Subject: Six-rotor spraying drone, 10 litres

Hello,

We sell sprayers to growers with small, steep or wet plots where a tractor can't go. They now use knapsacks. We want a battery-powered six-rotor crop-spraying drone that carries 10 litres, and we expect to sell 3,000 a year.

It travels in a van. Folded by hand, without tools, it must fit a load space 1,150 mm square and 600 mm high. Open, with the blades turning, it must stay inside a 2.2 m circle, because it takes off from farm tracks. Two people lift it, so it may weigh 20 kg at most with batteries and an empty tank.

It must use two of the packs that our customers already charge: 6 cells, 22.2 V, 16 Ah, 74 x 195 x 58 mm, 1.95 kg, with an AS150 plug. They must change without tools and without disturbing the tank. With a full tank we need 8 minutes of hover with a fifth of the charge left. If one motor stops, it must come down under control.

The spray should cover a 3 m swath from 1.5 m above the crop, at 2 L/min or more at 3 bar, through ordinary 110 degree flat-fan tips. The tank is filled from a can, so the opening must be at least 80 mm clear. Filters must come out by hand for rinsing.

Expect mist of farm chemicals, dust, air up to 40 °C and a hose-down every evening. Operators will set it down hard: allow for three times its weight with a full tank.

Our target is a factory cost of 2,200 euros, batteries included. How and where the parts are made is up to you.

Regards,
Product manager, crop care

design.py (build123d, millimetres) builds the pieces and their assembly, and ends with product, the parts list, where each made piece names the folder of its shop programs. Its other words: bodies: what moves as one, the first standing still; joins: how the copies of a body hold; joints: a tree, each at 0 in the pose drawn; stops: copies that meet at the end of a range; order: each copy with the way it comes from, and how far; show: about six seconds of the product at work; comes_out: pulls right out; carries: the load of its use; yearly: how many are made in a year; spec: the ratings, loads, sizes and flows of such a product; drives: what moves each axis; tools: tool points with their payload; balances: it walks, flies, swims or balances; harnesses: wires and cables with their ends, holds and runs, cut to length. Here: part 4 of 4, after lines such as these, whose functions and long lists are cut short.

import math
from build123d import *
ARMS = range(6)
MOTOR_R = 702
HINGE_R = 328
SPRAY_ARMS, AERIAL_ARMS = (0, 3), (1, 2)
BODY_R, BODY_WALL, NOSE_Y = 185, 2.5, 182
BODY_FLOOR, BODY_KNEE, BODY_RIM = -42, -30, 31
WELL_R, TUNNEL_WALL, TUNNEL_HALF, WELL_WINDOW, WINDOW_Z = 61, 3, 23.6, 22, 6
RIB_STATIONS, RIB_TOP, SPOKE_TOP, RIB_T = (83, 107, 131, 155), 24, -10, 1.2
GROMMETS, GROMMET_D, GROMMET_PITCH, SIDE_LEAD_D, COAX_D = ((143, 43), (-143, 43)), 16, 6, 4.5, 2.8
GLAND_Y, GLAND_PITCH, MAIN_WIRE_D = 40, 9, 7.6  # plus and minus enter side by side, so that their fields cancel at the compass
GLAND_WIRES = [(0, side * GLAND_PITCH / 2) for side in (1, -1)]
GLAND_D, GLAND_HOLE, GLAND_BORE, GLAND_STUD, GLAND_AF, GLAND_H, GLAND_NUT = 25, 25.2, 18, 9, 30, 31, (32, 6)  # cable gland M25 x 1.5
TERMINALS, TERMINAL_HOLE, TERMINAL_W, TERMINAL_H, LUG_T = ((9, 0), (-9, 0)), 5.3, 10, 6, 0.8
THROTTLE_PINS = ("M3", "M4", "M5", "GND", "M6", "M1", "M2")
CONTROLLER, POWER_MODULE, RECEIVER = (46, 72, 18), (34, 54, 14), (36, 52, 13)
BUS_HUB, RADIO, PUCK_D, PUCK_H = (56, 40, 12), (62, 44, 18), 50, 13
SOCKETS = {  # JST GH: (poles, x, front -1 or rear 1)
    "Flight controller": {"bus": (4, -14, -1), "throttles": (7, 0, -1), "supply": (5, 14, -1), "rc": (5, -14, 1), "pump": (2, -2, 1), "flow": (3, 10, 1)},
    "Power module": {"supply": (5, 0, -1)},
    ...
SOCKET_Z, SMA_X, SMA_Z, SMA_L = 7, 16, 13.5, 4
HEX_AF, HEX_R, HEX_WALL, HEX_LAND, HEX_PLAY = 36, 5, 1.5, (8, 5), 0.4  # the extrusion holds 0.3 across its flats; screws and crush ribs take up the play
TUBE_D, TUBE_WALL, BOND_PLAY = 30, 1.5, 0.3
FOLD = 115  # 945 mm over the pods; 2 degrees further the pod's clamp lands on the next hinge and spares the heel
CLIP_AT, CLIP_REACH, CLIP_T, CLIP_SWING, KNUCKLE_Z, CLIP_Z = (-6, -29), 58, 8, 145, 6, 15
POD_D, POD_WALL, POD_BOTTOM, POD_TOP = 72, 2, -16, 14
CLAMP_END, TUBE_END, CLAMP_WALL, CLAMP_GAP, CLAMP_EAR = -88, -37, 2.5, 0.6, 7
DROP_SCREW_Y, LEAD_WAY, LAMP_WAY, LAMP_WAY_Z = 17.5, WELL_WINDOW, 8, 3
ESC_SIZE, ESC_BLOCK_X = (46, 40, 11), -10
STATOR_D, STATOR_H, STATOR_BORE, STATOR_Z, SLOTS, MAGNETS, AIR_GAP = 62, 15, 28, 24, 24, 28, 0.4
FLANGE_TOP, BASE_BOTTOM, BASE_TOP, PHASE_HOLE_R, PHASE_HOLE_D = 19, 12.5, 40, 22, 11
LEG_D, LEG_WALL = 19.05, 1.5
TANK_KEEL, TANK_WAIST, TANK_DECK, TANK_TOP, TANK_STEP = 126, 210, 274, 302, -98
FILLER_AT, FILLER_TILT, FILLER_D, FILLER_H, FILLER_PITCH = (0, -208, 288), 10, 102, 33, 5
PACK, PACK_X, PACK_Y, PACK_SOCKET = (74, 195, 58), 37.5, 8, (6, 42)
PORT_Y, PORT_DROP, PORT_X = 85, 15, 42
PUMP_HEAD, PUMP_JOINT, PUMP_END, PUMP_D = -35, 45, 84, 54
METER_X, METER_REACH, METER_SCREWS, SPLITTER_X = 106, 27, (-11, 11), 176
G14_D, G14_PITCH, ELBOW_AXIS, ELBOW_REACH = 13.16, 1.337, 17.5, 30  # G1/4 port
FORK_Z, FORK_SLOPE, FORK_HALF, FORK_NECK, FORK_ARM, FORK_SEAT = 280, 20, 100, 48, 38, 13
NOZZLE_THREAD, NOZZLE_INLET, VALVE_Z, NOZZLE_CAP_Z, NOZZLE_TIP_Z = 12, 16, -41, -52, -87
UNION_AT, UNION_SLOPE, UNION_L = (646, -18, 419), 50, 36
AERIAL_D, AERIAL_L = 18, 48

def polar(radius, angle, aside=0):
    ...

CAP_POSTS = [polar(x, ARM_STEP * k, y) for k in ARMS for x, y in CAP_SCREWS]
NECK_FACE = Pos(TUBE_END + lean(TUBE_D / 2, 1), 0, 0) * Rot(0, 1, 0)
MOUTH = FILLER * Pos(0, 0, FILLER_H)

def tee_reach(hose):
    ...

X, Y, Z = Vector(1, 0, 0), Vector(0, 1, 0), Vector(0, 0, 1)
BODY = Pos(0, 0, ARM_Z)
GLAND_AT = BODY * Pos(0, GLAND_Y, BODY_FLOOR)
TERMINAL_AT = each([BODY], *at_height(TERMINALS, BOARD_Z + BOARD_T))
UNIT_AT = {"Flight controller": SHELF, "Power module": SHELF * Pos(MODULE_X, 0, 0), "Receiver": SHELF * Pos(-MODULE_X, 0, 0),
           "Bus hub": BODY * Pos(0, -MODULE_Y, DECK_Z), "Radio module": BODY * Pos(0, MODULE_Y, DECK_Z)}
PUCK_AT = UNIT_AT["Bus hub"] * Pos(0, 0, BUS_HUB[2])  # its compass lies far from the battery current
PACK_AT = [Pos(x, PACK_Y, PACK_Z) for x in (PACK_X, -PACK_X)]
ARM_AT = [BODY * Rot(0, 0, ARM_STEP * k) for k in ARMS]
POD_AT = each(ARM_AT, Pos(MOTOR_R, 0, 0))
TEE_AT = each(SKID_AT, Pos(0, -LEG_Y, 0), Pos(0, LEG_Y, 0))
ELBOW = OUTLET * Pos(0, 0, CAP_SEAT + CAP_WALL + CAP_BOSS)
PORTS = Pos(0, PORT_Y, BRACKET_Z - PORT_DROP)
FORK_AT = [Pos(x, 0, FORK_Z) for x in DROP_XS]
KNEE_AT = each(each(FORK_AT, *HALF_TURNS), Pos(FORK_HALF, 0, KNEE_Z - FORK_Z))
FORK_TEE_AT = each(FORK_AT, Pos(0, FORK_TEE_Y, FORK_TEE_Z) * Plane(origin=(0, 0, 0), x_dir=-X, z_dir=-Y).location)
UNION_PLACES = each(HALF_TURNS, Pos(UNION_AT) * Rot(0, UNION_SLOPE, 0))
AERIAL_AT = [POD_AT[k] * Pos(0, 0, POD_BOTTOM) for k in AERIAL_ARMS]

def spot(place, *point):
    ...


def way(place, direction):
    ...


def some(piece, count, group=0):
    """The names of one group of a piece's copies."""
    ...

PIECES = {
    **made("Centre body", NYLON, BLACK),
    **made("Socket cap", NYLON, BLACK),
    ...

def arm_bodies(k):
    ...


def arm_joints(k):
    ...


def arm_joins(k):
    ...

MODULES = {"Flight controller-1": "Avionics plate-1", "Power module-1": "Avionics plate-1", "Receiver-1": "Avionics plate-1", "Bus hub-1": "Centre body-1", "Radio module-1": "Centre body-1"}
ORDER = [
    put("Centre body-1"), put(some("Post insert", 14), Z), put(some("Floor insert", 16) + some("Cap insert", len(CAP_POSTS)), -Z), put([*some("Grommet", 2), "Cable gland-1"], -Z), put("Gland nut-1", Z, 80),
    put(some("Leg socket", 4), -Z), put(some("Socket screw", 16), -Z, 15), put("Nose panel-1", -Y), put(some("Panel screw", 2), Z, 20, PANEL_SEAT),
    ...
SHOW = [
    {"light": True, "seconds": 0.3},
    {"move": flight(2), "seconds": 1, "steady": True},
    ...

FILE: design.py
# ---------------------------------------------------------------- wiring and hoses
# Rails:
#   VBAT 44.4 V: two protected packs in series > AS150 plugs > main lead > power board. Pulling a pack's plug cuts all drives.
#     Hover takes 82 A with a full tank (27.7 kg), falling to 42 A as it empties. The flight controller allows 150 A for 10 s of climb.
#   V1 to V6, time-lag fuses 30 A: the pods. Each controller limits its supply to 28 A, and to 46 A for a second of steering.
#   V7 to V10, plug-in fuses 4 A: power module, pump and two spare sockets.
#   The power wires are 200 C silicone: 16 mm2 bears 100 A without end, and AWG12 38 A.
#   5V 3 A: power module (board J7) > flight controller > receiver, radio, bus hub, satellite puck, flow meter
#   LAMP 12 V, 40 mA: each motor controller > its lamp board
# Motors and sensors:
#   rotor 1 to 6: its 80 A controller, by the phase leads, two of them crossed on rotors 2, 4 and 6; supply J1 to J6 and throttle J11 to J16, by the arm's harness; J17 from the flight controller
#   pump: its own controller; supply J8, 1.4 A, and pulse-width command from the flight controller, by the pump lead
#   flow meter: pulse input of the flight controller; satellite puck and compass: CAN bus, by the hub
#   stop: the disarm command comes by aerials > radio > receiver > flight controller
#   rotor loss: the flight controller stops the opposite rotor, gives up heading, keeps the machine level and lands it; four rotors then take 98 A with a full tank

MOTOR_AMPS, CLIMB_AMPS, PHASE_AMPS, PUMP_AMPS, MAIN_AMPS = 13.4, 24, 24.5, 1.4, 82
SUCTION, DELIVERY, NOZZLE_HOSE = (12, 8), (8, 5), (6, 4)
OVER_RIBS, ARM_LEAD_L, LUG_RUNS, POWER_PITCH = RIB_TOP + 6, 638, (65, 58), 4.7
TIE_ANGLE = 210  # hose and coax lie on the side of the outer arm that the parking clip leaves open
WELL_OPEN, AVIONICS_IN = "Aerial-1", "Satellite puck-1"  # steps of the order
CAN = (("5V", "red", 0.2), ("CAN_H", "yellow", 0.02), ("CAN_L", "green", 0.02), ("GND", "black", 0.2))


def end(on, by, place, at, out, row=None, **more):
    return {"on": on, "by": by, "at": spot(place, *at), "out": way(place, out), **({} if row is None else {"row": way(place, row)}), **more}


def port(module, name):
    poles, x, side = SOCKETS[module][name]
    depth = {"Flight controller": CONTROLLER, "Power module": POWER_MODULE, "Receiver": RECEIVER, "Bus hub": BUS_HUB, "Radio module": RADIO}[module][1]
    return end(f"{module}-1", f"JST GH {poles}", UNIT_AT[module], (x, side * depth / 2, SOCKET_Z), side * Y, X, after=AVIONICS_IN, keyed="by its label")


def on_board(ref, **more):
    return {"board": "Power board-1", "ref": ref, **more}


def breakout(place, at, along):
    return {"at": spot(place, *at), "along": way(place, along)}


def tie(on, place, at, along):
    return {"tie": on, **breakout(place, at, along)}


def on_outer_arm(k, station, d, along):
    return tie(f"Outer arm-{k + 1}", ARM_AT[k], (station, *polar((TUBE_D + d) / 2, TIE_ANGLE)), along)


def led(place, *points):
    return [spot(place, *point) for point in points]


def pin_to_pin(size, *wires):
    return [[net, f"a.{n}", f"b.{n}", f"{size} {colour}", amps] for n, (net, colour, amps) in enumerate(wires, 1)]


def phase_wires(k):
    """Wired straight, a motor turns anticlockwise from above; under clockwise blades two phases are crossed."""
    tails = (1, 3, 2) if k % 2 else (1, 2, 3)
    return [[f"PHASE_{phase}{k + 1}", f"a.{pad}", f"b.{tail}", f"AWG12 silicone {colour}", PHASE_AMPS] for pad, (phase, colour, tail) in enumerate(zip("UVW", ("blue", "yellow", "orange"), tails), 1)]


def patch_lead(name, a, b, length, points, *wires):
    return {"name": name, "after": WELL_OPEN if "board" in a else AVIONICS_IN, "ends": {"a": a, "b": b}, "runs": [{"via": ["a", length, *led(BODY, *points), "b"], "cover": "twisted"}], "wires": pin_to_pin("AWG28", *wires)}


def hose(name, size, after, a, b, *via, **holds):
    return {"name": name, "after": after, "ends": {"a": a, "b": b}, "holds": holds, "runs": [["a", *via, "b"]],
            "cables": [{"kind": "black PU hose {}x{}".format(*size), "d": size[0], "from": "a", "to": "b"}]}


def pod_harnesses(k):
    n, arm, pod, top = k + 1, ARM_AT[k], POD_AT[k], POD_BOTTOM + POD_WALL + ESC_SIZE[2]
    esc, tails = f"Motor controller-{n}", pod * Pos(PHASE_HOLE_R, 0, STATOR_Z - 3.8)  # the tails' hole is shut with silicone sealant
    slack = [(x, (-1) ** i * (-12 if x < HINGE_R else -8), 0) for i, x in enumerate(range(104, MOTOR_R + TUBE_END - 25, 56))]  # snakes through the tubes until the arm is folded
    return [
        {"name": f"Arm {n}", "after": f"@pod {n}",
         "ends": {"supply": on_board(f"J{n}", keyed="each lead reaches only its own socket"), "throttle": on_board(f"J{n + 10}", keyed="each lead reaches only its own socket"),
                  "esc": end(esc, "lead", pod, (ESC_BLOCK_X, 0, top + 3.5), -X, Y, pitch=POWER_PITCH)},
         "holds": {"well": {"by": f"Lead stopper-{n}", "after": f"Lead stopper-{n}", **breakout(arm, (WELL_R, 0, WINDOW_Z), X)},
                   "pod": {"by": f"Pod stopper-{n}", **breakout(pod * NECK_FACE, (0, 0, 0), X)}},
         "runs": [["supply", 39, *led(arm, (44, 0, 11)), "well"], ["throttle", 34, "well"], {"via": ["well", ARM_LEAD_L, *led(arm, *slack), "pod", ESC_BLOCK_X - TUBE_END, "esc"], "cover": "braid"}],
         "wires": [["GND", "supply.1", "esc.2", "AWG12 silicone black", MOTOR_AMPS], [f"V{n}", "supply.2", "esc.3", "AWG12 silicone red", MOTOR_AMPS],
                   [f"M{n}", "throttle.1", "esc.4", "AWG26 silicone white", 0.01], ["GND", "throttle.2", "esc.1", "AWG26 silicone black", 0.01]]},
        {"name": f"Phases {n}", "after": esc,
         "ends": {"a": end(esc, "solder", pod, (-11, -15, top), Z + X, Y, pitch=POWER_PITCH),
                  "b": end(f"Stator winding-{n}", "lead", tails, (0, 0, 0), -Z, X, pins={str(i + 1): spot(tails, *polar(POWER_PITCH / math.sqrt(3), 120 * i), 0) for i in range(3)})},
         "runs": [["a", 65, *led(pod, (3, -20, 6), (18, -14, 1), (23, -4, 5)), "b"]], "wires": phase_wires(k)},
        {"name": f"Lamp {n}", "after": f"Lamp board-{n}",
         "ends": {"a": end(esc, "solder", pod, (8, 15, top), Z, X, pitch=2), "b": {"board": f"Lamp board-{n}", "ref": "J1", "out": way(pod, -X)}},
         "runs": [{"via": ["a", 45, *led(pod, (14, 13, 8), (22, 8, 6), (30, 1, LAMP_WAY_Z)), "b"], "cover": "braid"}], "wires": pin_to_pin("AWG26", ("GND", "black", 0.04), ("LAMP", "red", 0.04))},
    ]


def main_lead():
    """Its lugs are bolted to the top of the board, and pass its slot, so that the board lifts out."""
    packs = [end(f"Battery-{n}", "AS150", at, (0, PACK[1] / 2 + PACK_SOCKET[0], PACK_SOCKET[1]), Y, X, keyed="the packs are alike", after=f"Battery-{n}", fitted_in_place=True) for n, at in enumerate(PACK_AT, 1)]
    lugs = [end(terminal, "ring M5", at, (0, 0, TERMINAL_H), Vector(-x, GLAND_Y + y).normalized(), Z) for terminal, at, (x, _), (_, y) in zip(some("Board terminal", 2), TERMINAL_AT, TERMINALS, GLAND_WIRES)]  # J21 and J22
    glands = {f"gland {n}": {"by": "Cable gland-1", **breakout(GLAND_AT, (*at, -GLAND_H / 2), -Z)} for n, at in enumerate(GLAND_WIRES, 1)}
    return {"name": "Main lead", "after": "@board", "holds": glands, "ends": dict(zip(("plus", "minus", "right", "left"), lugs + packs)),
            "runs": [["plus", LUG_RUNS[0], "gland 1"], {"via": ["gland 1", 240, [16, 85, 370], [36, 150, 376], [50, 184, 348], "right"], "cover": "braid"}, ["right", 125, [0, 180, 310], "left"],
                     ["minus", LUG_RUNS[1], "gland 2"], {"via": ["gland 2", 250, [-16, 80, 368], [-36, 150, 376], [-50, 184, 348], "left"], "cover": "braid"}],
            "wires": [["VBAT", "plus.1", "right.2", "16 mm2 silicone red", MAIN_AMPS], ["MID", "right.1", "left.2", "16 mm2 silicone black", MAIN_AMPS], ["GND", "minus.1", "left.1", "16 mm2 silicone black", MAIN_AMPS]]}


def avionics_leads():
    fc = lambda name: port("Flight controller", name)
    serial = (("5V", "red", 0.5), ("TX>RX", "yellow", 0.01), ("RX>TX", "green", 0.01), ("GND", "black", 0.5))
    return [
        patch_lead("Throttles", on_board("J17"), fc("throttles"), 72, [(0, -58, 25)], *[(net, "black" if net == "GND" else "white", 0.01) for net in THROTTLE_PINS]),
        {**patch_lead("Power module input", on_board("J7"), end("Power module-1", "lead", UNIT_AT["Power module"], (-6, POWER_MODULE[1] / 2, SOCKET_Z), Y, X, pitch=2, after=AVIONICS_IN), 140, [(28, 28, 18), (8, 52, 22), (8, 62, 34), (24, 58, 42)]),
         "wires": pin_to_pin("AWG22 silicone", ("GND", "black", 0.4), ("V7", "red", 0.4))},
        patch_lead("Controller supply", port("Power module", "supply"), fc("supply"), 60, [(30, -54, 40)], *[("5V", "red", 0.6)] * 2, ("VSENSE", "white", 0.01), *[("GND", "black", 0.6)] * 2),
        patch_lead("Receiver lead", port("Receiver", "rc"), fc("rc"), 50, [(-27, 52, 42)], *serial, ("SBUS", "white", 0.01)),
        patch_lead("Radio link", port("Receiver", "link"), port("Radio module", "link"), 115, [(-45, 56, 42), (-10, 74, 36), (0, 92, 20)], *serial),
        patch_lead("Bus lead", fc("bus"), port("Bus hub", "bus"), 80, [(-12, -72, 34)], *CAN),
        patch_lead("Puck lead", end("Satellite puck-1", "lead", PUCK_AT, (0, PUCK_D / 2, 4), Y, X, pitch=1), port("Bus hub", "gnss"), 52, [(8, -86, 16)], *CAN),
    ]


def in_grommet(side, hole):
    x, y = GROMMETS[0]
    return {"by": f"Grommet-{1 if side > 0 else 2}", **breakout(BODY, (side * x, y + hole * GROMMET_PITCH / 2, BODY_FLOOR + BODY_WALL / 2), Z)}


def from_grommet(side, hole):
    """Up from a grommet and over the ribs."""
    x, y = GROMMETS[0]
    return led(BODY, (side * x, y + hole * GROMMET_PITCH / 2, 10), (side * (x - 16), y + hole * GROMMET_PITCH, OVER_RIBS))


def pump_leads():
    left, right, fore = TEE_AT[2], TEE_AT[1], (LEG_D + SIDE_LEAD_D) / 2
    return [
        {"name": "Pump lead", "after": WELL_OPEN,
         "ends": {"pump": end("Pump-1", "lead", PORTS, (-PUMP_D / 2 - 1, PUMP_JOINT - 6, 0), -X, Y, pitch=2), "supply": on_board("J8"), "command": port("Flight controller", "pump")},
         "holds": {"low": tie("Leg-3", left, (-fore, 0, 160), Z), "high": tie("Leg-3", left, (0, fore, 292), Z), "floor": in_grommet(-1, -1), "fork": breakout(BODY, (-42, 40, OVER_RIBS - 3), X)},
         "runs": [{"via": ["pump", 240, [-80, 108, 76], [-150, 80, 95], "low", 140, *led(left, (-13, 10, 195), (-2, 18, 230), (0, 18, 260)), "high", 142, "floor", 170, *from_grommet(-1, -1), "fork"], "cover": "sleeve"},
                  ["fork", 43, "supply"], ["fork", 70, *led(BODY, (-10, 58, 28)), "command"]],
         "wires": [["GND", "supply.1", "pump.1", "AWG20 silicone black", PUMP_AMPS], ["V8", "supply.2", "pump.2", "AWG20 silicone red", PUMP_AMPS],
                   ["PUMP", "command.1", "pump.3", "AWG26 white", 0.01], ["GND", "command.2", "pump.4", "AWG26 black", 0.01]]},
        {"name": "Flow meter lead", "after": AVIONICS_IN,
         "ends": {"a": end("Flow meter-1", "lead", PORTS, (METER_X, -17, 6), -Y, X, pitch=1.2), "b": port("Flight controller", "flow")},
         "holds": {"low": tie("Leg-2", right, (0, -fore, 170), Z), "high": tie("Leg-2", right, (0, -fore, 292), Z), "floor": in_grommet(1, -1)},
         "runs": [["a", 150, [130, 45, 116], [185, 50, 138], "low", 125, *led(right, (0, -18, 245)), "high", 142, "floor", 232, *from_grommet(1, -1), *led(BODY, (70, 54, 40), (32, 70, 48)), "b"]],
         "cables": [{"kind": "3x0.14 cable", "d": SIDE_LEAD_D, "from": "a", "to": "b", "cores": [[net, str(n), str(n), colour, 0.02] for n, (net, colour) in enumerate((("5V", "red"), ("FLOW", "yellow"), ("GND", "black")), 1)]}]},
    ]


def aerial_lead(s):
    k, side, r = AERIAL_ARMS[s], (1, -1)[s], COAX_D / 2
    arm = ARM_AT[k]
    return {"name": f"Aerial lead {s + 1}", "after": AVIONICS_IN,
            "ends": {"a": end(f"Aerial-{s + 1}", "lead", AERIAL_AT[s], (-AERIAL_D / 2, 0, -9), -X), "b": end("Radio module-1", "SMA", UNIT_AT["Radio module"], (side * SMA_X, -RADIO[1] / 2 - SMA_L, SMA_Z), -Y, X, keyed="the aerials are alike")},
            "holds": {"pod": on_outer_arm(k, 590, COAX_D, -X), "outer": on_outer_arm(k, 500, COAX_D, -X), "inner": tie(f"Inner arm-{k + 1}", arm, (240, 0, -HEX_AF / 2 - r), -X), "floor": in_grommet(side, 1)},
            "runs": [["a", 108, *led(arm, (640, -15, -19)), "pod", 90, "outer", 287, *led(arm, (410, -4, -40), (320, 0, -42)), "inner", 222, *led(BODY, (side * 140, 140, -48), (side * 152, 85, -66), (side * 147, 56, -64)), "floor", 220, *from_grommet(side, 1), *led(BODY, (side * 80, 74, OVER_RIBS + 2), (side * 38, 73, 34)), "b"]],
            "cables": [{"kind": "coax RG174", "d": COAX_D, "from": "a", "to": "b"}]}


def drop_hoses(s):
    k, side, n, r = SPRAY_ARMS[s], (1, -1)[s], s + 1, DELIVERY[0] / 2
    arm, leg, fork, reach, union, after = ARM_AT[k], TEE_AT[s + 1], FORK_AT[s], tee_reach(NOZZLE_HOSE[0]), f"Hose union-{n}", "Hose union-1"
    outlet, low_way = ((X, [132, [234, 82, 144]]), (-Y, [455, [130, 22, 100], [0, 25, 108], [-120, 50, 120], [-180, 82, 160]]))[s]
    high_way = ([200, [132, 78, 388], [168, 56, 414], [200, 32, 438]], [222, [-134, 76, 388], [-166, 26, 414], [-200, -16, 430]])[s]
    behind = side * (LEG_D / 2 + r)
    flat, dip = polar(HEX_AF / 2 + r, -30, -7), polar(0.04, -30, -0.4)  # tied aslant on a lower flat, the hose hangs clear of the pivot bolt
    return [
        hose(f"Arm hose {n}", DELIVERY, after, end("Main tee-1", "fitting", PORTS, SPLITTER_X * X + outlet * tee_reach(DELIVERY[0]), outlet), end(union, "fitting", UNION_PLACES[s], (-UNION_L / 2, 0, 0), -X),
             *low_way, "low", 152, *led(leg, (0, side * 20, 247)), "high", *high_way, "inner", 289, *led(arm, (340, 0, -60)), "outer", 55, "pod", 79,
             low=tie(f"Leg-{n + 1}", leg, (0, behind, 190), Z), high=tie(f"Leg-{n + 1}", leg, (0, behind, 340), Z), inner=tie(f"Inner arm-{k + 1}", arm, (244, *flat), Vector(1, *dip)),
             outer=on_outer_arm(k, 510, 2 * r, X), pod=on_outer_arm(k, 565, 2 * r, X)),
        hose(f"Stem hose {n}", NOZZLE_HOSE, after, end(union, "fitting", UNION_PLACES[s], (UNION_L / 2, 0, 0), X), end(f"Fork tee-{n}", "fitting", FORK_TEE_AT[s], (0, -reach, 0), -Y),
             *([93, *led(fork, (-20, 0, 97))], [83])[s], "stem", 35, stem=tie(f"Drop stem-{n}", fork, (0, (LEG_D + NOZZLE_HOSE[0]) / 2, FORK_NECK + 14), -Z)),
        *[hose(f"Nozzle hose {b + 1}", NOZZLE_HOSE, after, end(f"Fork tee-{n}", "fitting", FORK_TEE_AT[s], (-out * reach, 0, 0), -out * X), end(f"Nozzle body-{b + 1}", "fitting", KNEE_AT[b], (0, 0, NOZZLE_INLET), Z),
               105, *led(fork, (out * 70, 10, 15))) for b, out in ((2 * s, 1), (2 * s + 1, -1))],
    ]


def pump_hoses():
    along = lambda on, x, out: end(on, "fitting", PORTS, (x, 0, 0), out)
    inlet = SPLITTER_X - tee_reach(DELIVERY[0])
    return [
        hose("Suction hose", SUCTION, "@pump", end("Outlet elbow-1", "fitting", ELBOW, (ELBOW_REACH, 0, ELBOW_AXIS), X), along("Pump-1", -PORT_X, -X), 310, [-138, 0, 87]),
        hose("Meter hose", DELIVERY, "Flow meter-1", along("Pump-1", PORT_X, X), along("Flow meter-1", METER_X - METER_REACH, -X), METER_X - METER_REACH - PORT_X),
        hose("Tee hose", DELIVERY, "Main tee-1", along("Flow meter-1", METER_X + METER_REACH, X), along("Main tee-1", inlet, -X), inlet - METER_X - METER_REACH),
    ]


HARNESSES = [main_lead(), *[harness for k in ARMS for harness in pod_harnesses(k)], *avionics_leads(), *pump_leads(), aerial_lead(0), aerial_lead(1), *pump_hoses(), *drop_hoses(0), *drop_hoses(1)]

TANK_BAR = 0.05

product = {
    "name": "Six-rotor crop sprayer, 10 litres",
    "yearly": 3000,
    "pieces": PIECES,
    "bodies": {"frame": ["Centre body-1"], **{name: members for k in ARMS for name, members in arm_bodies(k).items()}, "lid": ["Tank lid-1", "Lid seal-1", "Vent valve-1"], "pump rotor": ["Pump rotor-1"]},
    "joints": [
        *[joint for k in ARMS for joint in arm_joints(k)],
        {"name": "lid", "type": "screw", "on": "frame", "moves": "lid", "at": spot(MOUTH, 0, 0, 0), "axis": way(MOUTH, Z), "pitch": FILLER_PITCH, "range": [0, 1440], "comes_out": True},
        {"name": "pump", "type": "hinge", "on": "frame", "moves": "pump rotor", "at": spot(PORTS, 0, PUMP_JOINT, 0), "axis": [0, 1, 0]},
    ],
    "stops": [stop for n in range(1, len(ARMS) + 1) for stop in (
        *[{"joint": f"fold {n}", "at": at, "between": [f"Hinge tip-{n}", f"Hinge root-{n}"]} for at in (0, FOLD)],
        *[{"joint": f"clip {n}", "at": at, "between": [f"Parking clip-{n}", f"Hinge root-{n}"]} for at in (0, CLIP_SWING)])],
    "joins": [
        *[join for k in ARMS for join in arm_joins(k)],
        *[[name, "Centre body-1", "press"] for name in some("Post insert", 14) + some("Floor insert", 16) + some("Cap insert", len(CAP_POSTS))],  # knurled, and melted in
        *[[name, "Centre body-1", "snap"] for name in some("Grommet", 2)],
        *[[name, "Centre body-1", "press"] for name in some("Lead stopper", 6)],
        *[[module, seat, "glue"] for module, seat in MODULES.items()], ["Satellite puck-1", "Bus hub-1", "glue"],  # on double-sided foam tape
        ["Canopy gasket-1", "Canopy-1", "glue"], *[[name, "Power board-1", "solder"] for name in some("Board terminal", 2)],
        *[[name, f"Skid-{s + 1}", "press"] for s in (0, 1) for name in some("Skid cushion", 2, s) + some("Skid plug", 2, s)],
        *[[f"{fitting}-{n}", f"Leg-{n}", "clamp"] for n in range(1, 5) for fitting in ("Skid tee", "Tank clamp")],
        *[[name, "Tank-1", "weld"] for name in some("Flank insert", 4) + some("Tank insert", 8)],
        ["Lid seal-1", "Tank lid-1", "press"], ["Outlet seal-1", "Outlet cap-1", "press"], ["Basket seal-1", "Filler strainer-1", "press"], ["Basket seal-1", "Tank-1", "rests"],
        ["Outlet strainer-1", "Outlet seal-1", "press"], ["Vent valve-1", "Tank lid-1", "snap"],
        *[[strap, held, "tie"] for strap in some("Battery strap", 2) for held in ("Battery-1", "Battery-2", "Battery plate-1")],  # drawn through a buckle and shut by hook and loop
    ],
    # Rotor, 0.053 N m/A: 1.3 N m gives 45 N at 3850 rpm, which hovers 27.7 kg; 3 N m gives 103 N at 5700 rpm; 6200 rpm at the most. With the bell's fan it bears 26 A without end.
    # Pump: 48 W at the shaft for 25 W in the liquid; four 015 tips pass 2.4 L/min at 3 bar and 3.1 at 5, where the bypass opens.
    "drives": [*[{"joint": f"rotor {k + 1}", "by": [f"Stator stack-{k + 1}", f"Magnet ring-{k + 1}"], "rated": 1.4, "peak": 3, "speed": 37200} for k in ARMS],
               {"joint": "pump", "by": ["Pump-1", "Pump rotor-1"], "rated": 0.13, "peak": 0.3, "speed": 21000}],
    "tools": [{"on": "Tank-1", "at": [0, 0, TANK_WAIST], "payload_kg": 10}],
    "carries": [{"on": ["Tank-1"], "newtons": 100}],
    "balances": True,
    "harnesses": HARNESSES,
    "order": ORDER,
    "show": SHOW,
    "spec": {
        "grams": 15800,
        "size": [None, None, 542],
        "volts": 44.4,
        "loads": [{"in": "Tank-1", "bar": TANK_BAR}, {"on": "Motor base-1", "newtons": 120, "way": [0, 0, 1]}],  # the head of liquid and the vent's 20 mbar; a rotor's peak thrust
        "flows": [{"of": "water", "bar": TANK_BAR, "in": [0, 0, TANK_WAIST], "out": spot(ELBOW, ELBOW_REACH - 2, 0, ELBOW_AXIS), "bore": 3}],
    },
}
